**Hand-over: driverless field carrier, after the visit to the growers' cooperative**

They lose hours walking crates from the rows to the yard. They want a driverless electric load carrier: a roofed flat platform on wheels that follows a satellite-guided route or a hand-held remote. We expect to build 25 a year.

What they need:
- 600 kg on the platform, as one 1,200 x 800 mm pallet or loose 600 x 400 mm crates. Loads are stacked to 0.9 m and go on from the side, at most 0.9 m above ground.
- About 8 km/h, and six hours on a charge at a mean draw of 1.5 kW.
- Laden, up and down a 10 % slope on soft soil. All wheels must keep driving when one side runs 70 mm lower in a rut. It passes over 150 mm stones.
- Gates and sheds: 1.35 m wide when driving straight, 2.4 m high, 3.6 m long with its coupling.
- It turns round on a 4.5 m headland, and shifts sideways between rows.
- 850 kg empty at most, for their transport trailer.
- It pulls a light trailer with 1,500 N nose weight. The coupling has a 50 mm ball with free space to ISO 1103, and takes two M16 bolts 90 mm apart.
- People work beside it. It must stop by itself before reaching anyone, whichever way it moves, and anyone next to it must be able to stop it by hand.
- A dead machine must be towable off the field.
- Rain, mud, dust and hosing down. Below 60 V, so that the farm's own mechanic may work on it.

Cost matters in the ordinary way: a middle-priced machine, neither stripped down nor a showpiece.

We are a small vehicle builder. In house or nearby we have machining, welding, sheet and tube work, coating, and printed and moulded plastics. Foundries, forges, gear cutters, rubber and composite shops, electronics assemblers and the usual component dealers are a phone call away.

The designer's answer:

**What the field does to it**

I budget 650 kg empty, but the pieces add up to about 745 kg, so I use that for loads. Laden it weighs 1,345 kg, or 13.2 kN: 3.3 kN a wheel. A trailer and the rear equipment raise a rear wheel to about 4.5 kN. I add 2 kN sideways from a rut wall, and 2.3 kN fore and aft from full braking.

**1. Turning on a headland: four steered wheels**

- Front steering at 40° on this wheelbase needs a circle of about 8 m, so it fails the 4.5 m headland.
- Skid steering must drag the tyres sideways. At a grip of 0.5 that takes 13.2 kN x 0.5 x 1.11 m = 7.3 kNm, and the four drives give 3.0 kNm at peak. It can't move sideways either.
- So each wheel steers ±120° by itself. At about 67° the carrier spins on the spot, and at 90° it crabs. Its hitch sweeps a 3.6 m circle.

**2. Four wheels on rutted ground: a rocking nose**

A rigid frame lifts a wheel in a rut. Four sprung legs mean four sets of guides, and a deck that sinks under load. Instead the whole nose rocks ±5° on one lengthwise pin. Over the 944 mm track that gives 82 mm. The tail uses the same beam and pin, locked by two M16 bolts.

The pin is a 60 mm tube of 42CrMo4 with a 35 mm bore. Braking in reverse puts 4.6 kN x 0.715 m on it, and the front axle 6.6 kN x 0.225 m: 4.8 kNm together. Over 18,700 mm³ that is about 255 MPa. Greased bronze bushes turn on it.

Rubber-sleeved stops end the travel. With one front wheel off the ground, the hull then takes 6.6 kN x 0.472 m = 3.1 kNm of twist. Two diagonal tubes close each end bay against it.

**3. Drive for soft soil**

The slope takes 1.3 kN and soft soil, at a tenth of the weight, another 1.3 kN. If one wheel slips, the other three need 0.88 kN x 0.28 m = 246 Nm each. An 8 Nm motor through 40:1 gives about 290 Nm. At 75 rpm the 560 mm tyre runs at 7.9 km/h.

The gearbox lies inside the rim and the leg stands inboard, so the wheel comes off freely. The leg's lower edge clears the ground by 174 mm. The 22 x 10.00-12 tyre carries 600 kg.

**4. Steering a standing wheel**

Turning a loaded tyre on dry concrete takes 0.7 x 4.5 kN x 0.091 m = 287 Nm; the lever is √(255²/8 + 12²) mm, from the tyre's width and offset. A 1.27 Nm servo, a 50:1 gearbox and a 4:1 gear pair give 200 Nm rated, limited to 300 Nm. That leaves 13 Nm on a guessed grip, so it isn't shown to be enough: a standing wheel has to be turned under 4.5 kN, and needs a stronger servo if it stalls.

A gearbox on the steering axis would block the way for the wheel's leads. The motor therefore stands beside it, and a 60 mm bore stays open. A 90 x 210 x 25 crossed roller bearing carries the leg. Braking loads it with 2.3 + 2 x 1.51/0.1475 + 0.44 x 4.5 = 25 kN equivalent, against 76.8 kN static.

The steering back-drives without power. For towing, a plunger on each leg snaps into the seat and holds the wheel straight, and a lever latches each brake open.

**5. Legs and end beams**

The leg is an 8 mm plate closed by a 5 mm folded channel, both S355. Two 8 mm ribs run over its top weld into the collar. The end beams are 4 mm S355, folded. Their cheeks leave the top in a 20 mm radius, because fore-and-aft tyre forces twist them there. The 12 mm steering seats are milled after the end frame's last weld, so welding can't tilt the bearings.

**6. Hull and deck**

A separate tube frame would still need a battery tray and skins. A 2 mm folded belly between two side sheets does all three jobs, with 50 x 70 x 2 rails on top. Keels lead the pivot's moment to the bulkheads.

The deck is 3 mm aluminium, 1,644 x 1,174 mm inside its rims, so the pallet lies lengthwise. Three 40 x 40 x 2 tubes hold it up between the rails. With half the payload on the middle one it sees about 160 MPa at its vent hole, so a bump that doubles the load takes 320 of 355 MPa. That leaves out the peak at the hole's edge: fatigue there has to be worked out, or the vent moved toward a rail.

**7. Roof, cabinet and hitch**

Two tube hoops carry the roof and leave 1,100 mm between deck rim and roof rail. The electronics sit in a cabinet on the tail.

The drawbar is 60 x 60 x 3 tube. The nose weight, 0.5 m beyond its last bolts, gives about 65 MPa.

**8. Energy, cables and stopping**

- Two 51.2 V, 100 Ah batteries hold 10.2 kWh. They lie low in the belly.
- Power runs along the left of the hull, signals along the right.
- At each wheel four 9 mm leads and a thin one coil above the steering axis. Steering winds the coil from a radius of 52 mm to 45 or 61 mm, so no slip ring is needed.
- A safety radar looks out of each end, and a stop button sits at each corner. Both act in two channels.
- The stop cuts wheel torque and drops the spring brakes. Steering stays powered for another 1.5 s, so the wheels hold their angles.
- Crabbing, a full stop can tip the laden machine: its weight lies about 0.92 m up and its wheels 0.46 m to each side, so it tips at 9.81 x 0.46/0.92 = 4.9 m/s², and the brakes reach 6.8 on dry concrete. The computer therefore holds its sideways speed to 0.3 m/s, which can lift the weight by only 0.3²/(2 x 9.81) m = 5 mm. With the pallet against the deck's rim the wheels lie 0.377 m beside the weight, at 22.3° from upright. Slope, rut and rocking take 15.1° of that, and it still has to rise 0.99 m x (1 - cos 7.2°) = 8 mm to fall over. In a curve, the same 7.2° allow 9.81 x tan 7.2° = 1.2 m/s², so at 2.2 m/s a radius under 4 m can tip it: the computer must slow it there, by a limit still to be worked out.

**Making 25 a year**

- Sheet: laser-cut, folded or rolled, and welded. Casting or pressing tools would not pay. Bends keep to simple radii, and closed tubes get vents for coating.
- Nose cover, tail lid, cabinet, deck and roof: 5052 aluminium. Structure: S235, with S355 where loads gather.
- Kingpins and steering housings: machined 6061. Wheel hubs: turned C45.
- Steering gear: 42CrMo4 with induction-hardened teeth. Pinion: case-hardened 16MnCr5.
- Lead cups and button panels: sintered PA12, because a hundred of each don't carry a mould.
- Bought: wheel and steering drives, ring bearings, tyres, rims, batteries, controllers, radars, tow coupling.

**Putting it together**

1. Weld hull, end frames, legs, covers and hoops; mill seats and kingpin lands after their last weld; coat.
2. Fit the rocking stops, bond pins and bushes, fit the inner keepers, slide both ends on, fit the outer keepers, lock the tail.
3. At each corner: ring bearing, leg, gear, housing with motor, lead cup, wheel drive, hub.
4. Controllers, hitch, switchgear, batteries, cables.
5. Tail lid, cabinet, electronics, antennas.
6. Wheels, nose cover, deck, canopy.

For service, the nose cover comes off after four screws, while two hooks carry it. A hatch opens the tail. The deck slides out sideways between the hoops and uncovers the batteries.

**Check against the brief**

The model that follows still lacks the flank radars, bellows and load nets that I ask for under the trade-offs; all three hold up its release.

| Target | Verdict |
|---|---|
| 600 kg; pallet or crates | Weight not shown yet: the middle deck tube's fatigue is to be worked out, and the end beams tested; **missed** for loose crates, which nothing holds yet |
| Stack 0.9 m; loading height 0.9 m | Met: 1,100 mm; 795 mm over the rim |
| 8 km/h | Met: 7.9 |
| Six hours | 6.8 h at 1.5 kW if new, full batteries are drained completely; what cold and ageing leave has to be worked out, and the mean draw tested |
| 10 % slope on soft soil | Torque met: 246 of 290 Nm; grip, up and down, is to be tested |
| 70 mm rut | Met: 82 mm |
| 150 mm stones | 174 mm before the tyres squash; to be tested laden |
| Width, height, length | Met: 1.21 m over the stop buttons, 2.11 m, 3.19 m |
| Headland | Met in remote, at 3.6 m; a four-wheel turn when it drives itself is to be tested |
| Sideways | Met in remote, at up to 0.3 m/s; **missed** when it drives itself |
| 850 kg | Met: about 745 kg, well over my budget |
| Trailer | Met for the ball, its free space, the two M16 bolts 90 mm apart and the nose weight; pulling is to be tested |
| Stops before people | Ahead and behind: an estimated 1.4 m from a 3 m field, to be tested. **Missed at the flanks** |
| Stopped by hand | Met: a button at each corner |
| People beside it | **Missed** at the gap behind the nose, which can trap fingers, and at the tyres, which reach 150 mm past the hull at 90° |
| Towing; mud and hosing | To be tested |
| Below 60 V | Met: 51.2 V nominal, about 58 V when fully charged; the controllers' voltage limit for braking on full batteries has to be set |
| Middle price | Not costed; to be worked out before release |

**Trade-offs, and what must change**

- Nothing watches the flanks, so it spins and crabs only under an operator's eye. Each flank needs safety radars in the stop circuit, so that it may do both by itself; their number and fields, which must take in the swinging tyres, have to be worked out, and they add cost and wiring.
- The gap between nose and hull is 10 mm, less than the 25 mm that fingers need. A rubber bellows must close it all round. Its shape and fixing have to be worked out; that it follows the nose's upper corners, 590 mm beside and 253 mm above the pin, through 642 mm x sin 5° = 56 mm is to be tested.
- The deck is open at its sides and, above the nose, at its front. A full stop, ahead or sideways, reaches 4 x 2.3 kN / 1,345 kg = 6.8 m/s² on dry concrete, but a stack 0.4 m wide and 0.9 m high tips at 9.81 x 0.4/0.9 = 4.4 m/s². Nets between the hoops and across the front one must hold the load. Whether the hoops bear its push has to be worked out.
- The antennas stand behind the roof and lower than it, which hides the sky ahead up to about 44°. Reception, and with it the guided route, is to be tested; if it fails, the masts must rise above the roof.
- Nothing is sprung. The welds at the steering seats limit the beams' life, at an estimated two million ±1 kN ruts, still to be tested.

design.py (build123d, millimetres) builds the pieces and their assembly, and ends with product, the parts list, where each made piece names the folder of its shop programs. Its other words: bodies: what moves as one, the first standing still; joins: how the copies of a body hold; joints: a tree, each at 0 in the pose drawn; stops: copies that meet at the end of a range; couples: gears, screws, belts and cables; rolls: how it runs on the floor; cables: drawn only; order: each copy with the way it comes from, and how far; show: about six seconds of the product at work; along: threaded on before the wire is fixed; carries: the load of its use; yearly: how many are made in a year; spec: the ratings, loads, sizes and flows of such a product; drives: what moves each axis; tools: tool points with their payload. Part 1 of 5:

FILE: design.py
"""MULA: a driverless electric field carrier with four steered and driven wheels and a rocking nose.

+x points to the nose and +y to the left. The pieces of both ends are drawn for the front, those of the corners for the left.
"""

import math
from functools import cache

from build123d import *


# ---------------------------------------------------------------- axes
AXLE_X = 1110  # half the wheelbase
AXLE_Z = 280
STEER_Y = 460  # steering axes, from the middle
SCRUB = 12  # the tyre's middle lies this far outside its steering axis
PIVOT_Z = 715  # the nose rocks about a pin along x
STEER_RANGE, ROCK_RANGE = 120, 5  # degrees each way
WHEEL_RATIO, STEER_RATIO = 40, 50  # planetary gearboxes

CLEAR = {3: 3.4, 4: 4.5, 5: 5.5, 6: 6.6, 8: 9, 10: 11, 12: 13.5, 16: 17.5}  # ISO 273, medium
PITCH = {3: 0.5, 4: 0.7, 5: 0.8, 6: 1, 8: 1.25, 10: 1.5, 12: 1.75, 16: 2}
CLINCH_HOLE, WELD_NUT_HOLE = 8.7, 10.5  # for M6 self-clinching nuts and M8 weld nuts
DOWEL_PRESS = 0.02  # a dowel is pressed into a hole that is reamed so much under
LEAD_IN, SLIP, MILLED_SLIP = 0.8, 0.04, 0.2  # chamfer at fits; play of a spigot in a turned and in a milled recess
BOND = 0.2  # play of a seat that is bored before welding; retaining compound fills it
SKIN, SHEET, WEB = 2, 3, 4  # covers, walls and webs
FOOT_T = 3  # flanges of the bought electrics
VENT_D, RAIL_VENT_X = 6, 600  # drains and vents closed tubes

# ---------------------------------------------------------------- hull
HALF_L, HALF_W = 880, 590
DECK_Z = 765  # top of the rails, underside of the deck
RAIL_W, RAIL_H, RAIL_WALL = 50, 70, 2
RAIL_Z, RAIL_Y = DECK_Z - RAIL_H, HALF_W - RAIL_W  # underside and inner face
BELLY_Z, BELLY_X = 380, 700
SLOPE = (HALF_L - BELLY_X) / (RAIL_Z - BELLY_Z)  # the hull's ends
INNER_Y = HALF_W - 6  # inner face of the hull's sides
VENT_X, VENT_Z, VENT_L, VENT_H = 290, 472, 68, 28  # slanted openings in the sides
TUB_Z = BELLY_Z + 3
FLOOR_Z = TUB_Z + SKIN
TUB_DRAINS, TUB_DRAIN_D = [(x, y) for x in (-600, 0, 600) for y in (-500, 0, 500)], 12  # one in each bay between bulkheads, keels and battery rails
END_T, END_LOW = 6, 655  # end walls
END_X = HALF_L - END_T
LEDGE_X = 785
BEARER, BULKHEAD_X = 40, 420
BEARER_Z = DECK_Z - BEARER
BRACE, BRACE_WALL, BRACE_L, BRACE_Y, BRACE_ANGLE = 25, 1.5, 610, 24, 52  # diagonals that close both end bays against twist
LOOM_AT, LOOM_W, LOOM_H, LOOM_R = (392, 645), 110, 70, 20  # cable ways in the bulkheads
WAY_Y, WAY_D, WAY_BORE = 110, 44, 36  # cable ways in the ends: power on the left, signals on the right
DECK_X, DECK_RIM = 825, 30
DECK_SCREWS = [(803, y) for y in (-420, -140, 140, 420)]
BATTERY_X, BATTERY_L, BATTERY_W, BATTERY_H = 200, 270, 520, 225
BATTERY_RAIL_Y, BATTERY_RAIL_W, BATTERY_RAIL_H = 282, 50, 25
BATTERY_Z = FLOOR_Z + BATTERY_RAIL_H
BATTERY_FEET = [(x, y) for x in (-95, 95) for y in (-BATTERY_RAIL_Y, BATTERY_RAIL_Y)]
BATTERY_POLE_X, BATTERY_POLE_Z = 40, 190
SHELF_Y, SHELF_Z, SWITCHGEAR_Y = 380, 540, 470
MINUS_X, CHARGING_X, FUSE_X, CONTACTOR_X, FEEDER_X = -358, -268, -95, (52, 198), 355
SWITCHGEAR_X = (MINUS_X, FUSE_X, FEEDER_X, CHARGING_X, *CONTACTOR_X)
SWITCHGEAR_FEET = [(0, -55), (0, 55)]
POLE_X, FEEDER_POLE_X, CHARGING_POLE_X, TAP_Y, POLE_Z = 22, 33, 14, 16, 70  # terminal studs of the switchgear
ISOLATOR_X, ISOLATOR_Z, ISOLATOR_D = -190, 588, 60  # its knob lies sunk in the left side
ISOLATOR_FEET, ISOLATOR_POLE = [(x, z) for x in (-36, 36) for z in (-36, 36)], (48, 64)
BUS_STUDS = [(k * POLE_X, 0) for k in range(-2, 3)]

# ---------------------------------------------------------------- pivots
PIN_D, PIN_BORE, PIVOT_D = 60, 35, 80  # the pin is turned and ground from tube 65 x 15
WALL_X, SOCKET_X, END_PLAY = HALF_L + 10, 775, 0.2  # the walls of nose and tail stand off the hull
BUSH_D, BUSH_L, BUSH_FLANGE = 68, 40, 5
SOCKET_BORE, BUSH_SEAT, BUSH_BORE = PIN_D + BOND, BUSH_D + BOND, PIN_D + 0.06
TUBE_L, TUBE_BORE, NIPPLE_AT = 338, 64, 85
SOCKET_L = WALL_X - BUSH_FLANGE - END_PLAY - SOCKET_X
PIN_L = WALL_X + TUBE_L + BUSH_FLANGE + END_PLAY - SOCKET_X
KEEPER_W, KEEPER_H, KEEPER_SCREWS, PIN_THREAD = 79, 70, [(x, y) for x in (-17, 17) for y in (-17, 17)], 16
STOP_Y, STOP_Z = 260, 730
STOP_D, STOP_L, STOP_HEAD_D, STOP_HEAD, BUMPER_D = 30, 48, 36, 4, 43  # the head lies 6 beyond the frame
FRAME_Y, FRAME_W, FRAME_H, FRAME_WALL, FRAME_L = STOP_Y - 1, 60, 100, 6, 25  # the bumpers run in slices of this tube

# ---------------------------------------------------------------- end beams
BEAM_Z, BEAM_TOP, BEAM_HALF, BEAM_T = 665, 790, 110, 4
BEAM_LOW = BEAM_Z + SKIN  # top of its floor
BEAM_Y, BEAM_TIP_Y, BEAM_TIP_Z = 275, STEER_Y + 35, 695  # the cheeks run out low on the seats
CHEEK_ROOT_Z, CHEEK_ROOT_R = 760, 20  # the cheeks leave the folded top in a wide radius
RIB_Y = 190
HEAT_L, HEAT_W, HEAT_T = 184, 400, 5
TRACTION_X, TRACTION_L, TRACTION_W, TRACTION_H = -40, 100, 280, 60
SERVO_AMP_X, SERVO_AMP_L, SERVO_AMP_W, SERVO_AMP_H = 55, 70, 220, 40
TRACTION_FEET = [(x, y) for x in (-40, 40) for y in (-150, 150)]
SERVO_AMP_FEET = [(x, y) for x in (-28, 28) for y in (-132, 132)]
CONTROLLER_STUDS = [(TRACTION_X + x, y) for x, y in TRACTION_FEET] + [(SERVO_AMP_X + x, y) for x, y in SERVO_AMP_FEET]
LINK_X, LINK_Y, SOCKET_H = 35, 80, 12  # sockets on the controllers' tops
MOTOR_SOCKET_X, MOTOR_SOCKET_Z, SERVO_SOCKET_X = -15, (18, 46), 23  # sockets in their ends
CONTROLLER_Z = BEAM_TOP + HEAT_T
HITCH_BOLTS_X, HITCH_BOLT_Y = (-160, 145), 55  # from the axle
HITCH_BEARER_W, HITCH_BEARER_T = 40, 10
NOTCH_EAR_D, NOTCH_EAR_IN = 10, 3.3  # round ears take the corners out of the bearers' notches
COVER_SCREWS = [(155, y) for y in (-245, -120, 120, 245)]
DISTRIBUTOR_Y, DISTRIBUTOR_Z, PORT_PITCH = 155, 865, 30
LOWER_PORTS, UPPER_PORTS = [PORT_PITCH * (k - 4.5) for k in range(10)], (-135, -45, 45, 135)
CLIP_X, CLIP_Y, CLIP_D, CLIP_BAND, CLIP_SCREW = TRACTION_X + MOTOR_SOCKET_X, 250, 22, 2, 20
CLIP_STUDS = [(CLIP_X + CLIP_SCREW, s * CLIP_Y) for s in (1, -1)]

# ---------------------------------------------------------------- steering
SEAT_R, SEAT_T, SEAT_HOLE, REGISTER = 120, 12, 166, 3
SEAT_TOP = BEAM_Z + SEAT_T
RING_D, RING_BORE, RING_H, RING_PITCH, ROLLER = 210, 90, 25, 147.5, 10  # bolted crossed roller bearing
REGISTER_D = RING_D + MILLED_SLIP
RING_OUTER_PCD, RING_INNER_PCD, RING_HOLES, RING_SINK = 187, 112, 12, 8.6
RING_Z = BEAM_Z + REGISTER - RING_H
BORE_D, BORE_DEPTH = 14.5, 8.5  # counterbores for M8 cap screws
MODULE, GEAR_TEETH, PINION_TEETH, BACKLASH = 2.5, 72, 18, 0.12
CENTRES = MODULE * (GEAR_TEETH + PINION_TEETH) / 2
GEAR_HUB_D, GEAR_HUB_H, GEAR_FACE, GEAR_BORE, GEAR_SPIGOT = 130, 18, 20, 76, 6
GEAR_Z = RING_Z + RING_H
GEAR_TOP = GEAR_Z + GEAR_HUB_H + GEAR_FACE
STOP_PIN_R, STOP_PIN_D, STOP_PIN_HOLE, STOP_PIN_L, STOP_PIN_Z = 74, 12, 12.1, 40, 670  # it meets the seat's ledge at 129 degrees
STOP_LEDGE_R, STOP_LEDGE_ANGLE, RELIEF_D, RELIEF = 67, 46, 152, 1  # the ledge is relieved over the bearing's inner ring
CLOCK_PIN_D, CLOCK_PIN_L, CLOCK_PIN_SEAT = 6, 40, 10  # it passes through the inner ring into the kingpin, so the gear fits in one position only
PINION_Z, PINION_FACE, PINION_HUB_D, PINION_H, SET_SCREW_Z = 684, 24, 36, 36, 30
SHAFT_D, KEY_W, KEYWAY_TO = 19, 6, 12.3  # DIN 6885 key 6 x 6
HOUSING_R, HOUSING_HALF, HOUSING_BACK, HOUSING_CORNER, HOUSING_H, HOUSING_T = 101, 65, -162, 11, 50, 12
HOUSING_TOP = SEAT_TOP + HOUSING_H
GEAR_ROOM, PINION_ROOM = 190, 84
HOUSING_EARS, HOUSING_EAR_W = [(s * 62, 93) for s in (1, -1)], 16
HOUSING_SCREWS = [(x, y) for x in (-54, 54) for y in (-150, -104)] + HOUSING_EARS
HOUSING_DOWELS, DOWEL_D, DOWEL_DEPTH = [(-54, -127), (54, -133)], 6, 12
HOUSING_NIPPLE, NIPPLE_NOTCH, NIPPLE_NOTCH_H = (24, -138), 12, 16  # the collar's notch, in degrees, lets the gun reach the bearing's nipple
SHAFT_SEAL_D = 80  # shaft diameter
SHAFT_SEAL_OD = 100  # outer diameter, of the housing's bore
SHAFT_SEAL_W = 10  # width
SHAFT_SEAL_DUST = 0  # dust lips: 0 for type A, 1 for type AS
SEAL_DEPTH, SEAL_SHOULDER = SHAFT_SEAL_W + 0.4, 92  # its seat, DIN 3760
GEARBOX_D, GEARBOX_PILOT, GEARBOX_PCD, GEARBOX_H = 80, 60, 70, 98  # 80 mm planetary gearbox
SERVO_H, SERVO_PLUG_X, SERVO_PLUG_Z = 92, 18, 170
SERVO_STACK_Z, SERVO_STACK = GEARBOX_H + 22, 48
READER_SCREWS, READER_W, READER_L, READER_GAP = [(-14, -58), (14, -58)], 38, 26, 0.8
SLEEVE_BORE, SLEEVE_SEAT, ENCODER_D, ENCODER_H = 60, 68, 78, 10  # the ring passes through the seal
SLEEVE_H, SLEEVE_NOSE_D, SLEEVE_NOSE = HOUSING_TOP - GEAR_TOP, 75.5, 5
SLEEVE_TOP, SLEEVE_PRESS, SLEEVE_MOUTH = SLEEVE_H + ENCODER_H + 2, GEAR_BORE + 0.09, 2
COIL_R, COIL_PITCH, COIL_TURNS = 52, 42, 2  # the wheel leads coil above each steering axis, one on the other
CUP_R, CUP_NECK, CUP_WALL, CUP_Z, CUP_H = 67, 28, 2, 14, 128  # the cup that they lie in, from the housing's top
CUP_FEET, CUP_SCREW_R, CUP_FOOT_W, CUP_FOOT_T = (20, 90, 160), 77, 16, 5
LOCK_AT, LOCK_HOLE, LOCK_DEPTH, LOCK_EAR = (146, -140), 13, 9, 32  # for towing, a plunger on the leg enters a blind hole in an ear of the seat
PLUNGER_D, PLUNGER_PITCH, PLUNGER_THREAD, PLUNGER_FLATS, PLUNGER_HEXAGON = 20, 1.5, 33, 22, 10
PLUNGER_PIN, PLUNGER_TRAVEL, PLUNGER_KNOB = 12, 15, 33
LOCK_Z, LOCK_LUG_T, LOCK_LUG_W = BEAM_Z - 8 - PLUNGER_THREAD, 12, 38  # drawn back, the pin passes under the covers' edges

# ---------------------------------------------------------------- collars and legs
COLLAR_D, COLLAR_Z, COLLAR_TOP = 250, 578, 661
COLLAR_T, COLLAR_WALL = 15, 3
COLLAR_NOTCH, COLLAR_SEAM, RIB_NOTCH, RIB_NOTCH_AT = 22, 0.2, 12, 51  # degrees
TONGUE_TOP, LAND_D, LAND_DEPTH = COLLAR_Z + COLLAR_T, 148, 0.5  # the kingpin's land is faced after welding
POCKET_R, POCKET_W, POCKET_ANGLE, POCKET_DEPTH = 97, 36, 68, 11  # they lighten the collar plate where it carries nothing
KINGPIN_Z = TONGUE_TOP - LAND_DEPTH
KINGPIN_D, KINGPIN_BORE, KINGPIN_FOOT, KINGPIN_SPIGOT, KINGPIN_RECESS = 144, 70, 3.5, 8, 4
KINGPIN_H = RING_Z - KINGPIN_Z
SLOT_W, SLOT_H = 40, 32  # the leads leave the kingpin inboard
LEG_Y, LEG_T, LEG_W = -134, 8, 212
LEG_BACK = LEG_Y - LEG_T
CHANNEL_W, CHANNEL_DEEP, CHANNEL_T, CHANNEL_Z, TOE_Z, TOE_DEEP = 200, 68, 5, 355, 255, 12  # its flanks run down past the axle
TOE_ROOT, TOE_ROOT_R = 45, 15  # the toes leave the folded back in a wide radius
TONGUE_W, TONGUE_L, LEAD_WINDOW = LEG_W + 8, CHANNEL_DEEP + 6 - LEG_BACK, (120, 50)  # the collar plate's tongue over the leg
LEG_RIB_X, LEG_RIB_T, LEG_RIB_H = 96, 8, 46  # ribs run from above the channel's flanks into the collar, under the bearing
LEG_RIB_CREST, LEG_RIB_END = (-192, -35), 55
DRIVE_PILOT, DRIVE_PCD, DRIVE_BOLTS, DRIVE_FLANGE_D = 140, 162, 8, 184
DRIVE_BORE = DRIVE_PILOT + MILLED_SLIP
LEAD_X, LEAD_Y, LEAD_Z = 32, -170, 398  # sockets of the wheel drive: power in the middle, signals and release switch beside it
PLUG_WINDOW_W, PLUG_WINDOW_Z = 110, 505  # a hand reaches the plugs through the leg's back
WHEEL_LEAD, SWITCH_LEAD, LEAD_PITCH = 9, 4, 9.2  # four leads lie two by two, and a thin one along them
LEAD_CLAMP_T, LEAD_CLAMP_Y, SQUEEZE = 15, -60, 0.12
MOTOR_FRONT, MOTOR_BACK, MOTOR_R, CAP_END = -154, -264, 62, -335  # along the axle
RELEASE_AT, RELEASE_HALF = -290, 72  # pivots of the brake's hand release

# ---------------------------------------------------------------- wheels, along the axle from the steering axis
TYRE_D, TYRE_W, LUGS, LUG_H = 560, 255, 15, 18  # 22 x 10.00-12
RIM_D, RIM_W, RIM_FLANGE_D, RIM_T, RIM_WELL = 305, 216, 330, 3, 127  # 8.50 x 12
TYRE_BEAD_D = RIM_D - 6.4  # the beads are stretched on to the rim
DISC_T, STUD_PCD, STUDS, STUD_D, HUB_PILOT = 5, 140, 5, 14, 94  # hub face 5 x 140, 94 pilot, M14 x 1.5
HUB_Z, HUB_T, HUB_D, HUB_NOSE, HUB_BOSS_D, HUB_BOSS = 85, 12, 170, 11, 44, 3
HUB_PCD, HUB_SCREWS, HUB_SPIGOT_D, HUB_SPIGOT = 63, 10, 40, 6  # the wheel drive's output flange
WHEEL_TURN = (10, -97, 40, 111)

# ---------------------------------------------------------------- nose and tail
COVER_Z, COVER_TOP = 660, 968
SEAM_X, CREASE_X, NOSE_X, NOSE_R, NOSE_SLOPE, CREASE_R = 976, 1158, 1385, 220, 36, 20
NOSE_FLOOR_X, TONGUE_Y, TONGUE_Z = 1242, 480, 690
HOOK_Y, HOOK_T, HOOK_REACH, HOOK_FOOT, HOOK_H, HOOK_PLAY = 185, 6, 42, 40, 22, 0.3
TAIL_X, TAIL_R = 1285, 180
LID_BEARER, LID_BEARER_T, LID_BEARER_Y = 50, 8, 432
LID_SCREWS = [(x, y) for x in (925, 1135) for y in (-444, 444)]
HATCH_X, HATCH_Y = 991, 425  # service hatch over the rear drives and controllers
HATCH_SCREWS = [(x, y) for x in (1020, 1250) for y in (-416, 416)]
LID_WAYS = [(955, -WAY_Y), (955, WAY_Y)]
TAIL_PORTS, TAIL_PORT_Z, TAIL_PORT = (-228, -190, 190, 228), 824, 32
TAIL_SLOT_Y, TAIL_SLOT_W = 128, 10
POD_X, POD_Z, POD_W, POD_H, POD_DEEP = 933, 814, 50, 195, 25
POD_STUD, POD_LUG_W, POD_LUG_T = 111, 30, 7
BUTTON_Z = (882, 842, 795, 748)  # stop, reset, mode switch, service socket
BUTTON_HOLE = 22.3
CHARGE_Z, CHARGE_D, CHARGE_DEEP = 915, 32, 36  # charge socket in the back of the tail
LIGHT_X, LIGHT_Z, LIGHT_H, LIGHT_T = (1111, 1125), 720, 10, 3  # front and rear
LED_D, LED_RISE, LEDS_PER_METRE = 6, 0.8, 60
RADAR_Z, RADAR_W, RADAR_H, RADAR_T, RADAR_PLUG = (762, 860), 100, 56, 22, 16  # behind the faces of nose and tail
RADAR_SCREWS, RADOME, RADOME_RISE = [(y, z) for y in (-39, 39) for z in (-17, 17)], (58, 42), 2
SOUNDER_AT = (WAY_Y, CHARGE_Z)  # in the back of the tail
DISPLAY_AT, DISPLAY_L, DISPLAY_W, DISPLAY_RISE = 142, 115, 160, 8  # down the slope from the crease
DISPLAY_SCREWS = [(x, y) for x in (-40, 40) for y in (-72, 72)]
FLAP_X, FLAP_T, FLAP_TOP_W, FLAP_LOW_W, FLAP_Z, FLAP_ANGLE = 1375, 5, 720, 430, 315, 30
FLAP_SCREWS = [(y, 645) for y in (-320, -160, 0, 160, 320)]

# ---------------------------------------------------------------- cabinet
CABINET_X, CABINET_BACK, CABINET_Y, CABINET_TOP, DOOR_X = WALL_X - SKIN, 1166, 473, 1606, 1065
CABINET_Z = COVER_TOP + SKIN
WINDOW_W, WINDOW_H, WINDOW_Z, WINDOW_STEP, WINDOWS = 220, 87, 1235, 117, 4
TAB_Y, TAB_W, TAB_Z, TAB_GAP = 148, 44, 948, 10  # the front stands clear of the tail between its tabs
DOOR_GAP = 5  # under the door: it drains the cabinet and lets air in
DOOR_SCREWS = [(y, z) for y in (-452, 452) for z in (1040, 1290, 1540)]
HOOD_X, HOOD_BACK, HOOD_Y, HOOD_TOP, HOOD_CHAMFER, HOOD_PEAK, HOOD_LIP = 972, 1171, 478, 1712, 28, 930, 26
PLATE_GAP, PLATE_Y, PLATE_Z = 25, (-120, 420), (1050, 1590)
PLATE_X = WALL_X + PLATE_GAP + SHEET
PLATE_SCREWS = [(y, z) for y in (-100, 400) for z in (1075, 1160)] + [(400, 1565), (140, 1565)]
COMPUTER_AT, SAFETY_AT, CONVERTER_AT, FUSE_BOX_AT, BOARD_AT = (270, 1430), (20, 1430), (270, 1230), (270, 1110), (20, 1250)
COMPUTER_FEET = [(x, y) for x in (-115, 115) for y in (-50, 50)]
SAFETY_FEET, CONVERTER_FEET, FUSE_BOX_FEET = [(0, -60), (0, 60)], [(-85, 0), (85, 0)], [(-70, 0), (70, 0)]
COMPUTER_PORTS, SAFETY_PORTS = [(30 * k - 75, -45) for k in range(6)], [(x, y) for x in (-16, 16) for y in (-36, -12, 12, 36)]
CONVERTER_PORTS, FUSE_BOX_PORTS = [(30 * k - 30, -35) for k in range(3)], [(30 * k - 45, -22) for k in range(4)]
BOARD_L, BOARD_W, BOARD_T, BOARD_CORNER, BOARD_LIFT = 120, 80, 1.6, 3, 12
PLUG_H = 9.5  # the board's sockets
BOARD_HOLES = [(x, y) for x in (-55, 55) for y in (-35, 35)]
BOARD_PLUGS = {"supply": (-34, 28), "computer": (32, 28), "relay": (-28, -28), "lights": (24, -28)}
BOX_L, BOX_W, BOX_H, BOX_LID, BOX_WALL = 170, 150, 58, 10, 3  # the board's sealed box
BOX_FEET, BOX_SCREWS = [(-95, 0), (95, 0)], [(x, y) for x in (-78, 78) for y in (-68, 68)]
GLAND_X, GLAND_Z, GLAND_D, GLAND_THREAD = {"supply": -48, "computer": 48, "relay": -16, "lights": 16}, 44, 16, 8
IMU_AT, IMU_FEET = (945, 0), [(0, -28), (0, 28)]
MAST_AT, MAST_D, MAST_H, MAST_FOOT_D, MAST_FOOT_H, MAST_PCD = (1125, 435), 20, 93, 60, 4, 44
MAST_THREAD, MAST_PITCH, MAST_THREAD_L = 15.875, 25.4 / 11, 20  # 5/8-11 UNC antenna mount
MAST_NECK, MAST_RELIEF = 12.7, 4
ANTENNA_D, ANTENNA_H = 160, 63
RECEIVER_AT, RECEIVER_L, RECEIVER_W, RECEIVER_H = (1067, 0), 175, 300, 152
RECEIVER_FEET = [(x, y) for x in (-60, 60) for y in (-162, 162)]
RECEIVER_LID_SCREWS = [(x, y) for x in (-60, 60) for y in (-122, 122)]
RADIO_AT, RADIO_L, RADIO_FEET = (1005, -262), 95, [(0, -62), (0, 62)]
RADIO_PLUG_AT, RADIO_PLUG_D, RADIO_PLUG_OUT, RADIO_PLUG_L = (22, 46), 24, 18, 48  # angled plug on its front

# ---------------------------------------------------------------- canopy
POST, POST_WALL, HOOP_R, HOOP_TOP, HOOP_SEAM = 50, 2, 100, 2105, 965
HOOP_X = HALF_L - POST / 2
HOOP_SCREWS_Y, HOOP_SLEEVE_D, HOOP_SLEEVE_WALL, HOOP_DRAIN_Z = (-350, -120, 120, 350), 17.2, 4, 7  # sleeves of 3/8 inch pipe
HOOP_HOLE = HOOP_SLEEVE_D + 0.3
RIVET_NUTS_Z, RIVET_NUTS_Y, RIVET_NUT_D = [998 + 293 * k for k in range(4)], (-300, 300), 9
CROSS_RAIL_Z, ROOF_Z, ROOF_T, THIN_WALL = 1667, 1948, 1.5, 1.5
ROOF_SPACER, ROOF_SPACER_D = 5, 12
ROOF_X = HALF_L - POST - ROOF_SPACER - SHEET
ROOF_SCREWS_X, ROOF_HOLE, ROOF_KEY_HOLE = (-690, -230, 230, 690), 7.5, 12
SHOULDER = (HOOP_R - POST / 2) * math.sin(math.radians(45)) - HOOP_R  # the middle of a hoop's bend, from its corner
ROOF_END_SCREWS = [(y, HOOP_TOP - POST / 2) for y in (-380, 0, 380)] + [(s * y, z) for s in (1, -1) for y, z in ((HALF_W + SHOULDER, HOOP_TOP + SHOULDER), (HALF_W - POST / 2, 1995))]
CLEAT_L, CLEAT_H, CLEAT_NUT_D, CLEAT_NUT_HEAD = 118, 42, 7, 1
ROOF_RAIL_Y = HALF_W - POST / 2 - CLEAT_NUT_HEAD
CLEAT_SCREWS = [(x, z) for x in (-12, 12) for z in (-11, 11)]

# ---------------------------------------------------------------- hitch
DRAWBAR, DRAWBAR_WALL, DRAWBAR_FROM, DRAWBAR_TO = 60, 3, 915, 1640
DRAWBAR_FLANGE_T = 8
DRAWBAR_TOP = BEAM_Z - DRAWBAR_FLANGE_T
HITCH_T, HITCH_W, HITCH_TOP, COUPLING_Y, COUPLING_Z = 12, 130, 720, 45, 690  # standard two-bolt coupling flange, 90 apart
CROSS_BAR_X, CROSS_BAR_D, CROSS_BAR_L = 1580, 35, 424
BALL_X, BALL_Z, BALL_D, BALL_NECK, BALL_AHEAD, BALL_UNDER = 102, 29, 50, 29, 65, 32  # ISO 1103: the ball, and the free space ahead of and under its centre
HOOK_W, TOW_PIVOT, TOW_PIVOT_D, TOW_EYE_R, TOW_FORK, TOW_OPEN = 40, (22, 46), 12, 11, 18, 105  # the keeper swings up by so many degrees
PULL_RING_AT, PULL_RING_R, PULL_RING_WIRE = (3, -24, 57), 16, 5

X, Y, Z = Vector(1, 0, 0), Vector(0, 1, 0), Vector(0, 0, 1)
UP = (Align.CENTER, Align.CENTER, Align.MIN)
DOWN = (Align.CENTER, Align.CENTER, Align.MAX)
SIDES = (1, -1)
MIDDLE = [(0, 0)]


# ================================================================ drawing aids
def circle_points(d, count, start=0):
    return [(d / 2 * math.cos(a), d / 2 * math.sin(a)) for a in (math.radians(start + 360 * k / count) for k in range(count))]


def corner_arcs(points, radii):
    """Start, middle and end of the arc that rounds each inner point of a polyline."""
    arcs = []
    for a, b, c, r in zip(points, points[1:], points[2:], radii):
        back, on = (a - b).normalized(), (c - b).normalized()
        half = math.radians(back.get_angle(on)) / 2
        arcs.append((b + back * (r / math.tan(half)), b + (back + on).normalized() * (r / math.sin(half) - r), b + on * (r / math.tan(half))))
    return arcs


def rounded_line(points, radii):
    edges, last = [], points[0]
    for start, middle, end in corner_arcs(points, radii):
        edges += [Edge.make_line(last, start), Edge.make_three_point_arc(start, middle, end)]
        last = end
    return edges + [Edge.make_line(last, points[-1])]


def folded(plane, points, t, radius):
    """Section of a folded sheet. The points run along its outside, turning left; radius is the inner one, or one for each bend."""
    outer = [Vector(p) for p in points]
    radii = radius if isinstance(radius, (list, tuple)) else [radius] * (len(outer) - 2)
    left = [Z.cross((b - a).normalized()) for a, b in zip(outer, outer[1:])]
    inner = [p + (m + n) * (t / (1 + m.dot(n))) for p, m, n in zip(outer, [left[0], *left], [*left, left[-1]])]
    ends = [Edge.make_line(outer[k], inner[k]) for k in (0, -1)]
    return plane * Face(Wire(rounded_line(outer, [r + t for r in radii]) + rounded_line(inner, radii) + ends))


def turned(*points):
    """Half section (radius, z) of a round piece, for revolve about z."""
    return Plane.XZ * Face(Wire.make_polygon(points))


def tube_section(plane, w, h, wall):
    """Cold-formed hollow section, EN 10219."""
    with BuildSketch(plane) as section:
        RectangleRounded(w, h, 2 * wall)
        RectangleRounded(w - 2 * wall, h - 2 * wall, wall, mode=Mode.SUBTRACT)
    return section.sketch


def gear_outline(plane, teeth):
    """Involute teeth, 20 degrees, the first on +x."""
    pitch, pressure = MODULE * teeth / 2, math.radians(20)
    base, tip, root = pitch * math.cos(pressure), pitch + MODULE, pitch - 1.25 * MODULE
    involute = lambda a: math.tan(a) - a
    half = lambda r: (math.pi * MODULE / 2 - BACKLASH) / (2 * pitch) + involute(pressure) - involute(math.acos(min(base / r, 1)))
    polar = lambda r, a: Vector(r * math.cos(a), r * math.sin(a))
    low, step, edges = max(base, root), 2 * math.pi / teeth, []
    radii = [low + (tip - low) * k / 4 for k in range(5)]
    for a in (k * step for k in range(teeth)):
        edges += [Edge.make_spline([polar(r, a + s * half(r)) for r in radii]) for s in SIDES]
        edges += [Edge.make_line(polar(root, a + s * half(low)), polar(low, a + s * half(low))) for s in SIDES if low > root]
        edges.append(Edge.make_three_point_arc(polar(tip, a - half(tip)), polar(tip, a), polar(tip, a + half(tip))))
        edges.append(Edge.make_three_point_arc(polar(root, a + half(low)), polar(root, a + step / 2), polar(root, a + step - half(low))))
    return plane * Face(Wire.combine(edges)[0])


def drill(plane, points, d, depth=None):
    """Holes in the piece being built: right through, or to depth on both sides of the plane."""
    with Locations(plane):
        with Locations(*points):
            Hole(d / 2, depth)


def studs(plane, points, d, h):
    """Round bosses that stand on the plane."""
    with Locations(plane):
        with Locations(*points):
            Cylinder(d / 2, h, align=UP)


def both_sides(half):
    """An outline that is symmetric about its second axis."""
    return [*half, *[(-u, v) for u, v in reversed(half)]]


def hull_slope_x(z):
    """Outside of the tub's sloped ends."""
    return BELLY_X + (z - TUB_Z) * SLOPE


def nose_slope(below=0):
    """The nose's slope, from its crease: x runs down it, z out of it."""
    a = math.radians(NOSE_SLOPE)
    return Plane((CREASE_X - AXLE_X, 0, COVER_TOP), (math.cos(a), 0, -math.sin(a)), (math.sin(a), 0, math.cos(a))).offset(-below)


def end_outline(start, end, inset=0):
    """Plan of nose or tail, measured from the axle."""
    return [(start - AXLE_X, -HALF_W + inset), (end - AXLE_X - inset, -HALF_W + inset), (end - AXLE_X - inset, HALF_W - inset), (start - AXLE_X, HALF_W - inset)]


def tail_plan(inset):
    """Plan of the tail, measured from the axle."""
    with BuildSketch() as plan:
        Polygon(*end_outline(WALL_X + 1, TAIL_X, inset), align=None)
        fillet(plan.vertices().group_by(Axis.X)[-1], TAIL_R - inset)
    return plan.sketch


def hatch_plan(gap=0):
    with BuildSketch() as plan:
        with Locations((HATCH_X - gap - AXLE_X, 0)):
            RectangleRounded(TAIL_X - WALL_X, 2 * (HATCH_Y + gap), 6 + gap, align=(Align.MIN, Align.CENTER))
    return plan.sketch


def radome_plan(play=0):
    with BuildSketch() as plan:
        RectangleRounded(*(size + 2 * play for size in RADOME), 6 + play)
    return plan.sketch


def radar_holes(z):
    """Opens the face of nose or tail, whichever is being built, for a radar's screws and radome."""
    drill(Plane.YZ, [(y, z + v) for y, v in RADAR_SCREWS], CLEAR[4])
    extrude(Plane.YZ * Pos(0, z) * radome_plan(0.5), amount=NOSE_X - AXLE_X + 1, mode=Mode.SUBTRACT)


def pod_opening():
    """Opens both sides of the piece being built for a button pod and its two studs."""
    with Locations((POD_X - AXLE_X, 0, POD_Z)):
        Box(POD_W, 3 * HALF_W, POD_H, mode=Mode.SUBTRACT)
    drill(Plane.XZ, [(POD_X - AXLE_X, POD_Z + s * POD_STUD) for s in SIDES], 4)


# ================================================================ hull: one steel weldment
def hull_side_outline():
    lean = VENT_H / 2 * SLOPE
    with BuildSketch(Plane.XZ) as outline:
        Polygon(*both_sides([(BELLY_X, BELLY_Z), (HALF_L, RAIL_Z)]), align=None)
        for s in SIDES:
            corners = [(s * (VENT_X + u * VENT_L / 2 + v * lean), VENT_Z + v * VENT_H / 2) for u, v in ((-1, -1), (1, -1), (1, 1), (-1, 1))]
            Polygon(*corners[::s], align=None, mode=Mode.SUBTRACT)
    return outline.sketch


def make_right_hull_side():
    with BuildPart() as side:
        extrude(hull_side_outline(), amount=SKIN / 2, both=True)
    return side.part


def make_left_hull_side():  # takes the battery isolator
    with BuildPart() as side:
        extrude(hull_side_outline(), amount=SKIN / 2, both=True)
        drill(Plane.XZ, [(ISOLATOR_X, ISOLATOR_Z)], ISOLATOR_D + 1)
        drill(Plane.XZ, [(ISOLATOR_X + x, ISOLATOR_Z + z) for x, z in ISOLATOR_FEET], 5)
    return side.part


def make_belly_tub():
    top = TUB_Z + (END_X - BELLY_X) / SLOPE
    with BuildPart() as tub:
        extrude(folded(Plane.XZ, [(-END_X, top), (-BELLY_X, TUB_Z), (BELLY_X, TUB_Z), (END_X, top)], SKIN, SHEET), amount=INNER_Y, both=True)
        for s in SIDES:  # notches for the pivot sockets
            with Locations(Plane((s * END_X, 0, top), Y, (s * SLOPE, 0, 1))):
                Box(PIVOT_D + 2, 20, 50, mode=Mode.SUBTRACT)
        drill(Plane.XY, TUB_DRAINS, TUB_DRAIN_D)
    return tub.part


def make_side_rail():
    with BuildPart() as rail:
        extrude(tube_section(Plane.YZ, RAIL_W, RAIL_H, RAIL_WALL), amount=HALF_L - SHEET, both=True)
        drill(Plane.XY.offset(-RAIL_H / 2), [(s * RAIL_VENT_X, 0) for s in SIDES], VENT_D, 2 * RAIL_WALL)
    return rail.part


def make_rail_cap():
    with BuildPart() as cap:
        with BuildSketch(Plane.YZ):
            RectangleRounded(RAIL_W, RAIL_H, 2 * RAIL_WALL)
        extrude(amount=SHEET)
    return cap.part


def make_deck_bearer():
    with BuildPart() as bearer:
        extrude(tube_section(Plane.XZ, BEARER, BEARER, SKIN), amount=RAIL_Y, both=True)
        drill(Plane.XY.offset(-BEARER / 2), [(BEARER / 4, 0)], VENT_D, 2 * SKIN)
    return bearer.part


def make_deck_brace():  # mitred to the middle of a deck bearer; its open end lies under the ledge
    with BuildPart() as brace:
        extrude(tube_section(Plane.YZ.offset(-BRACE), BRACE, BRACE, BRACE_WALL), amount=BRACE + BRACE_L)
        split(bisect_by=Plane.YZ.rotated((0, 0, -BRACE_ANGLE)))
    return brace.part


def make_bulkhead():
    with BuildPart() as wall:
        with BuildSketch(Plane.YZ):
            Polygon(*both_sides([(INNER_Y, FLOOR_Z), (INNER_Y, RAIL_Z), (RAIL_Y, RAIL_Z), (RAIL_Y, BEARER_Z)]), align=None)
            with Locations(*[(s * 195, 565) for s in SIDES]):
                RectangleRounded(200, 230, 50, mode=Mode.SUBTRACT)
            with Locations(*[(s * LOOM_AT[0], LOOM_AT[1]) for s in SIDES]):
                RectangleRounded(LOOM_W, LOOM_H, LOOM_R, mode=Mode.SUBTRACT)
        extrude(amount=SKIN / 2, both=True)
    return wall.part


def make_keel():  # carries the pivot socket's moment to the bulkhead
    inset, start, notch = SKIN * math.hypot(1, SLOPE), BULKHEAD_X + SKIN / 2, 680
    with BuildPart() as keel:
        with BuildSketch(Plane.XZ):
            Polygon((start, FLOOR_Z), (BELLY_X - 8, FLOOR_Z), (hull_slope_x(FLOOR_Z + 8) - inset, FLOOR_Z + 8), (hull_slope_x(notch) - inset, notch),
                    (hull_slope_x(notch) - inset, notch + 8), (END_X, notch + 8), (END_X, DECK_Z - END_T), (SOCKET_X, DECK_Z - END_T), (SOCKET_X - 60, BEARER_Z), (start, BEARER_Z), align=None)
            with Locations((570, 555)):
                Circle(120, mode=Mode.SUBTRACT)
        extrude(amount=WEB / 2, both=True)
    return keel.part


def make_end_wall():
    with BuildPart() as wall:
        with BuildSketch(Plane.YZ):
            Polygon(*both_sides([(300, END_LOW), (INNER_Y, RAIL_Z - 18), (INNER_Y, RAIL_Z), (RAIL_Y, RAIL_Z), (RAIL_Y, DECK_Z)]), align=None)
        extrude(amount=END_T)
        drill(Plane.YZ, [(0, PIVOT_Z)], PIVOT_D + 0.4)
        drill(Plane.YZ, [(s * WAY_Y, PIVOT_Z) for s in SIDES], WAY_D)
        drill(Plane.YZ, [(s * STOP_Y, STOP_Z) for s in SIDES], CLEAR[16])
    return wall.part


def make_end_ledge():  # carries the hoop and the deck's end
    with BuildPart() as ledge:
        with Locations(((LEDGE_X - END_X) / 2, 0)):
            Box(END_X - LEDGE_X, 2 * RAIL_Y, END_T, align=DOWN)
        drill(Plane.XY, [(x - END_X, y) for x, y in DECK_SCREWS], 6)
        drill(Plane.XY, [(HOOP_X - END_X, y) for y in HOOP_SCREWS_Y], WELD_NUT_HOLE)
    return ledge.part


def make_pivot_socket():
    r, c = SOCKET_BORE / 2, LEAD_IN
    with BuildPart() as socket:
        revolve(turned((r, c), (r + c, 0), (PIVOT_D / 2, 0), (PIVOT_D / 2, SOCKET_L), (r + c, SOCKET_L), (r, SOCKET_L - c)))
    return socket.part


def make_battery_rail():
    half, low = BATTERY_RAIL_W / 2, -BATTERY_RAIL_H
    with BuildPart() as rail:
        extrude(folded(Plane.YZ, both_sides([(half, low), (half, 0)]), SHEET, SHEET), amount=BULKHEAD_X - SKIN / 2, both=True)
        drill(Plane.XY, [(s * BATTERY_X + x, 0) for s in SIDES for x, y in BATTERY_FEET if y > 0], WELD_NUT_HOLE)
    return rail.part


def make_power_shelf():
    with BuildPart() as shelf:
        extrude(folded(Plane.YZ, [(INNER_Y, 0), (SHELF_Y, 0), (SHELF_Y, -30)], SKIN, SKIN), amount=BULKHEAD_X - SKIN / 2, both=True)
        drill(Plane.XY, [(x + u, SWITCHGEAR_Y + v) for x in SWITCHGEAR_X for u, v in SWITCHGEAR_FEET], 5)
    return shelf.part


def make_deck():
    corner = 2 * SHEET + 1  # the open corners drain it
    with BuildPart() as deck:
        extrude(folded(Plane.YZ, [(-HALF_W, DECK_RIM), (-HALF_W, 0), (HALF_W, 0), (HALF_W, DECK_RIM)], SHEET, SHEET), amount=DECK_X - corner, both=True)
        extrude(folded(Plane.XZ, [(-DECK_X, DECK_RIM), (-DECK_X, 0), (DECK_X, 0), (DECK_X, DECK_RIM)], SHEET, SHEET), amount=HALF_W - corner, both=True)
        drill(Plane.XY, [(s * x, y) for s in SIDES for x, y in DECK_SCREWS], CLEAR[6] + 0.9)
    return deck.part


# ================================================================ pivots
def make_pivot_pin():
    with BuildPart() as pin:
        Cylinder((PIN_D - SLIP) / 2, PIN_L, align=UP)
        chamfer(pin.edges().filter_by(GeomType.CIRCLE), LEAD_IN)
        Hole(PIN_BORE / 2)
        for z in (0, PIN_L):
            drill(Plane.XY.offset(z), KEEPER_SCREWS, 6, PIN_THREAD)
    return pin.part


def make_pin_keeper():  # the inner one lies between the keels and keeps the pin from turning
    with BuildPart() as keeper:
        with BuildSketch():
            RectangleRounded(KEEPER_W, KEEPER_H, 8)
        extrude(amount=END_T)
        drill(Plane.XY, KEEPER_SCREWS, CLEAR[6])
    return keeper.part


def make_pivot_bush():
    r, seat, c = BUSH_BORE / 2, BUSH_D / 2, LEAD_IN
    with BuildPart() as bush:
        revolve(turned((r, c - BUSH_L), (r + c, -BUSH_L), (seat - c, -BUSH_L), (seat, c - BUSH_L), (seat, 0), (PIVOT_D / 2, 0), (PIVOT_D / 2, BUSH_FLANGE), (r + c, BUSH_FLANGE), (r, BUSH_FLANGE - c)))
    return bush.part


def make_pivot_tube():
    r, deep, c = BUSH_SEAT / 2, BUSH_L + 2, LEAD_IN
    with BuildPart() as tube:
        revolve(turned((r + c, 0), (PIVOT_D / 2, 0), (PIVOT_D / 2, TUBE_L), (r + c, TUBE_L), (r, TUBE_L - c), (r, TUBE_L - deep), (TUBE_BORE / 2, TUBE_L - deep), (TUBE_BORE / 2, deep), (r, deep), (r, c)))
        drill(Plane.XZ.offset(-PIVOT_D / 2), [(0, NIPPLE_AT)], 6, PIVOT_D / 4)  # grease fills the room between the bushes
    return tube.part


def make_rock_stop():  # its head keeps the bumper on
    r, head, neck, c = STOP_D / 2, STOP_HEAD_D / 2, STOP_L - STOP_HEAD, LEAD_IN
    with BuildPart() as stop:
        revolve(turned((0, 0), (r - c, 0), (r, c), (r, neck), (head, neck), (head, STOP_L - c), (head - c, STOP_L), (0, STOP_L)))
        Hole(16 / 2)
    return stop.part


def make_stop_frame():  # the bumper meets its short sides at the ends of the nose's travel
    with BuildPart() as frame:
        extrude(tube_section(Plane.YZ, FRAME_W, FRAME_H, FRAME_WALL), amount=FRAME_L)
    return frame.part


def make_lock_spacer():  # two of them bolt the tail's beam rigidly to the hull
    with BuildPart() as spacer:
        Cylinder(20, WALL_X - HALF_L, align=UP)
        Hole(CLEAR[16] / 2)
    return spacer.part


# ================================================================ end beams: steel weldments, drawn from the axle
def make_end_beam():
    low, end, flat, notch = BEAM_LOW, BEAM_Y - 5, BEAM_TOP - 2 * BEAM_T - 1, HITCH_BEARER_W + 0.4
    ears = [(s * HITCH_BOLT_Y + t * (notch / 2 - NOTCH_EAR_IN), low + HITCH_BEARER_T - NOTCH_EAR_IN) for s in SIDES for t in SIDES]
    with BuildPart() as beam:
        extrude(folded(Plane.XZ, [(BEAM_HALF, low), (BEAM_HALF, BEAM_TOP), (-BEAM_HALF, BEAM_TOP), (-BEAM_HALF, low)], BEAM_T, BEAM_T + 1), amount=end, both=True)
        with BuildSketch(Plane.YZ.offset(-BEAM_HALF), Plane.YZ.offset(BEAM_HALF - BEAM_T)) as cheeks:  # the cheeks run on over the steering seats
            Polygon(*both_sides([(BEAM_Y, low), (BEAM_Y, SEAT_TOP), (BEAM_TIP_Y, SEAT_TOP), (BEAM_TIP_Y, BEAM_TIP_Z), (end, CHEEK_ROOT_Z), (end, flat)]), align=None)
            fillet(cheeks.vertices().group_by(Axis.Y)[-2], CHEEK_ROOT_R)
        extrude(amount=BEAM_T)
        drill(Plane.YZ, [(0, PIVOT_Z)], PIVOT_D + 0.4)
        with Locations(*[(0, s * HITCH_BOLT_Y, low) for s in SIDES]):  # the tail's hitch bearers pass through both cheeks
            Box(3 * BEAM_HALF, notch, HITCH_BEARER_T, align=UP, mode=Mode.SUBTRACT)
        drill(Plane.YZ, ears, NOTCH_EAR_D)
        drill(Plane.XY.offset(BEAM_TOP), CONTROLLER_STUDS + CLIP_STUDS, 5, 2 * BEAM_T)
        with BuildSketch(Plane.XY.offset(BEAM_TOP)):  # air reaches the heat plate from below
            RectangleRounded(120, 200, 30)
        extrude(amount=-BEAM_T, mode=Mode.SUBTRACT)
    return beam.part


def seat_outline(gap=0):
    """Plan of a steering seat, about its axis."""
    with BuildSketch() as plan:
        Circle(SEAT_R + gap)
        Rectangle(2 * (SEAT_R + gap), STEER_Y - BEAM_Y + gap, align=(Align.CENTER, Align.MAX))
        with Locations((LOCK_AT[0] / 2, LOCK_AT[1])):  # ear for the towing lock
            SlotCenterToCenter(LOCK_AT[0], LOCK_EAR + 2 * gap)
    return plan.sketch


def make_beam_floor():
    """Closes the beam's box, and takes the spray of the wheels."""
    seat = seat_outline(0.2)
    with BuildPart() as floor:
        with BuildSketch() as plan:
            Polygon(*both_sides([(HALF_W - SKIN - 0.5, AXLE_X + SKIN - TAIL_X), (HALF_W - SKIN - 0.5, AXLE_X - WALL_X - SHEET)]), align=None, rotation=90)
            fillet(plan.vertices().group_by(Axis.X)[-1], TAIL_R - SKIN)
            with PolarLocations(STEER_Y, 2, 90):
                add(seat, rotation=-90, mode=Mode.SUBTRACT)
            with GridLocations(0, 50, 1, 9):  # drains and cooling air
                SlotOverall(150, 8, mode=Mode.SUBTRACT)
        extrude(amount=SKIN)
        drill(Plane.XY, [(x, s * HITCH_BOLT_Y) for x in HITCH_BOLTS_X for s in SIDES], CLEAR[10])
        drill(Plane.XY, COVER_SCREWS, CLINCH_HOLE)
    return floor.part


def make_beam_rib():
    start = WALL_X + SHEET - AXLE_X
    with BuildPart() as rib:
        with BuildSketch(Plane.XZ):
            Polygon((start, BEAM_LOW), (-BEAM_HALF, BEAM_LOW), (-BEAM_HALF, BEAM_TOP - 15), (start, BEAM_TOP + 10), align=None)
        extrude(amount=WEB / 2, both=True)
    return rib.part

def make_hitch_bearer():  # leads the drawbar's bolts into the beam's cheeks, the wall and the skirt
    with BuildPart() as bearer:
        with Locations((WALL_X + SHEET - AXLE_X, 0)):
            Box(TAIL_X - SKIN - WALL_X - SHEET, HITCH_BEARER_W, HITCH_BEARER_T, align=(Align.MIN, Align.CENTER, Align.MIN))
        drill(Plane.XY, [(x, 0) for x in HITCH_BOLTS_X], CLEAR[10])
    return bearer.part


def make_steering_seat():
    reach = SEAT_R * math.tan(math.radians(STOP_LEDGE_ANGLE))
    with BuildPart() as seat:
        extrude(seat_outline(), amount=SEAT_T)
        with BuildSketch():  # the stop pin runs in the opening, and meets the ledge that is left inboard
            Circle(SEAT_HOLE / 2)
            Polygon((0, 0), (-reach, -SEAT_R), (reach, -SEAT_R), align=None, mode=Mode.SUBTRACT)
            Circle(STOP_LEDGE_R)
        extrude(amount=SEAT_T, mode=Mode.SUBTRACT)
        revolve(turned((0, 0), (REGISTER_D / 2 + LEAD_IN, 0), (REGISTER_D / 2, LEAD_IN), (REGISTER_D / 2, REGISTER), (0, REGISTER)), mode=Mode.SUBTRACT)
        Cylinder(RELIEF_D / 2, REGISTER + RELIEF, align=UP, mode=Mode.SUBTRACT)
        drill(Plane.XY, circle_points(RING_OUTER_PCD, RING_HOLES, 15) + HOUSING_SCREWS, 8)
        drill(Plane.XY, [HOUSING_NIPPLE], 6)
        drill(Plane.XY, [LOCK_AT], LOCK_HOLE, LOCK_DEPTH)
        drill(Plane.XY, HOUSING_DOWELS, DOWEL_D - DOWEL_PRESS)
    return seat.part


def end_wall_sheet(top, corner):
    """What the walls of nose and tail share."""
    with BuildSketch(Plane.YZ) as wall:
        Polygon(*both_sides([(HALF_W - SKIN, COVER_Z), (HALF_W - SKIN, top - corner), (HALF_W - SKIN - corner, top)]), align=None)
        with Locations((0, PIVOT_Z)):
            Circle(PIVOT_D / 2 + 0.2, mode=Mode.SUBTRACT)
        with Locations(*[(s * DISTRIBUTOR_Y, DISTRIBUTOR_Z) for s in SIDES]):
            Circle(CLEAR[5] / 2, mode=Mode.SUBTRACT)
    return wall.sketch


def make_nose_wall():
    with BuildPart() as wall:
        extrude(end_wall_sheet(COVER_TOP - SKIN, 3), amount=SHEET)
        with BuildSketch(Plane.YZ):
            with Locations(*[(s * FRAME_Y, STOP_Z) for s in SIDES]):
                RectangleRounded(FRAME_W - FRAME_WALL - 2, FRAME_H - FRAME_WALL - 2, FRAME_WALL + 2)
            with Locations(*[(s * WAY_Y, PIVOT_Z) for s in SIDES]):
                SlotOverall(76, 56, rotation=90)
        extrude(amount=SHEET, mode=Mode.SUBTRACT)
    return wall.part


def make_tail_wall():
    with BuildPart() as wall:
        extrude(end_wall_sheet(COVER_TOP, 1), amount=SHEET)
        with Locations(*[(0, y, TAIL_PORT_Z) for y in TAIL_PORTS]):
            Box(3 * SHEET, TAIL_PORT, TAIL_PORT, mode=Mode.SUBTRACT)
        with Locations((0, TAIL_SLOT_Y, TAIL_PORT_Z)):
            Box(3 * SHEET, TAIL_SLOT_W, TAIL_PORT, mode=Mode.SUBTRACT)
        drill(Plane.YZ, [(s * STOP_Y, STOP_Z) for s in SIDES], CLEAR[16])
        drill(Plane.YZ, [(s * WAY_Y, PIVOT_Z) for s in SIDES], 56)
        drill(Plane.YZ, [(s * TAB_Y, TAB_Z) for s in SIDES], CLINCH_HOLE)
    return wall.part


def make_heat_plate():
    with BuildPart() as plate:
        with BuildSketch():
            RectangleRounded(HEAT_L, HEAT_W, 8)
        extrude(amount=HEAT_T)
        drill(Plane.XY, CONTROLLER_STUDS, CLEAR[5])
    return plate.part


# ================================================================ nose and tail covers, drawn from the axle
def make_nose_band():
    with BuildPart() as band:
        extrude(folded(Plane.YZ.offset(WALL_X - AXLE_X), [(HALF_W, COVER_Z), (HALF_W, COVER_TOP), (-HALF_W, COVER_TOP), (-HALF_W, COVER_Z)], SKIN, SKIN), amount=SEAM_X - WALL_X - 1, dir=X)
        pod_opening()
    return band.part


def make_nose_lip():  # the cover's rear edge lies on it
    with BuildPart() as lip:
        Box(40, 2 * TONGUE_Y - 100, SKIN, align=DOWN)
    return lip.part


def make_nose_tongue():  # slides under the band and holds the cover's rear edge down and in
    with BuildPart() as tongue:
        extrude(folded(Plane.XZ, [(26, 0), (-12, 0), (-24, -3)], SKIN, SKIN), amount=15, both=True)
    return tongue.part


def make_nose_skirt():
    """Rolled round the nose; its top edge follows the underside of the nose's top."""
    with BuildPart() as room:
        with BuildSketch(Plane.XY.offset(COVER_Z)) as plan:
            Polygon(*end_outline(SEAM_X + 1, NOSE_X), align=None)
            fillet(plan.vertices().group_by(Axis.X)[-1], NOSE_R)
        extrude(amount=COVER_TOP - SKIN - COVER_Z)
        split(bisect_by=nose_slope(SKIN), keep=Keep.BOTTOM)
        fillet(room.edges().filter_by(Axis.Y).group_by(Axis.Z)[-1].sort_by(Axis.X)[-1], CREASE_R)
    outside = [f for f in room.faces().sort_by(Axis.X)[1:] if abs(f.normal_at().Z) < 0.01]
    with BuildPart() as skirt:
        add(Solid.thicken(Shell(outside), -SKIN))
        drill(Plane.YZ, [(0, LIGHT_Z)], 6)  # the light's lead
        radar_holes(RADAR_Z[0])
    return skirt.part


def make_nose_top():
    slope, stretch = nose_slope(SKIN), 1 / math.cos(math.radians(NOSE_SLOPE))
    along = lambda x: (x - AXLE_X - slope.origin.X) * stretch
    tip = nose_slope().from_local_coords((along(NOSE_X), 0))
    with BuildPart() as top:
        extrude(folded(Plane.XZ, [(tip.X, tip.Z), (CREASE_X - AXLE_X, COVER_TOP), (SEAM_X + 1 - AXLE_X, COVER_TOP)], SKIN, CREASE_R), amount=HALF_W, both=True)
        with BuildSketch(slope):  # the corners follow the skirt
            for s in SIDES:
                with Locations((along(NOSE_X - NOSE_R), s * (HALF_W - NOSE_R))):
                    Rectangle(2 * NOSE_R, 2 * NOSE_R, align=(Align.MIN, Align.MIN if s > 0 else Align.MAX))
                    Ellipse(NOSE_R * stretch, NOSE_R, mode=Mode.SUBTRACT)
        extrude(amount=2 * SKIN, both=True, mode=Mode.SUBTRACT)
        with Locations(nose_slope() * Pos(DISPLAY_AT, 0)):
            Box(DISPLAY_L - 18, DISPLAY_W - 34, 3 * SKIN, mode=Mode.SUBTRACT)
        drill(nose_slope() * Pos(DISPLAY_AT, 0), DISPLAY_SCREWS, CLEAR[4], 2 * SKIN)
    return top.part


def make_nose_floor():
    with BuildPart() as floor:
        with BuildSketch() as plan:
            Polygon(*end_outline(SEAM_X, NOSE_X, SKIN), align=None)
            fillet(plan.vertices().group_by(Axis.X)[-1], NOSE_R - SKIN)
            split(bisect_by=Plane.YZ.offset(NOSE_X - NOSE_R - AXLE_X))
            SlotCenterToCenter(2 * STEER_Y, 2 * (NOSE_FLOOR_X - AXLE_X), rotation=90, mode=Mode.SUBTRACT)  # its horns close the corners round the collars
            with Locations((LOCK_AT[0] - LOCK_EAR / 2, STEER_Y + LOCK_AT[1])):  # the left leg's towing lock passes
                SlotCenterToCenter(LOCK_EAR, LOCK_EAR, mode=Mode.SUBTRACT)
        extrude(amount=-SHEET)
        drill(Plane.XY, COVER_SCREWS, CLEAR[6] + 1.4)
    return floor.part
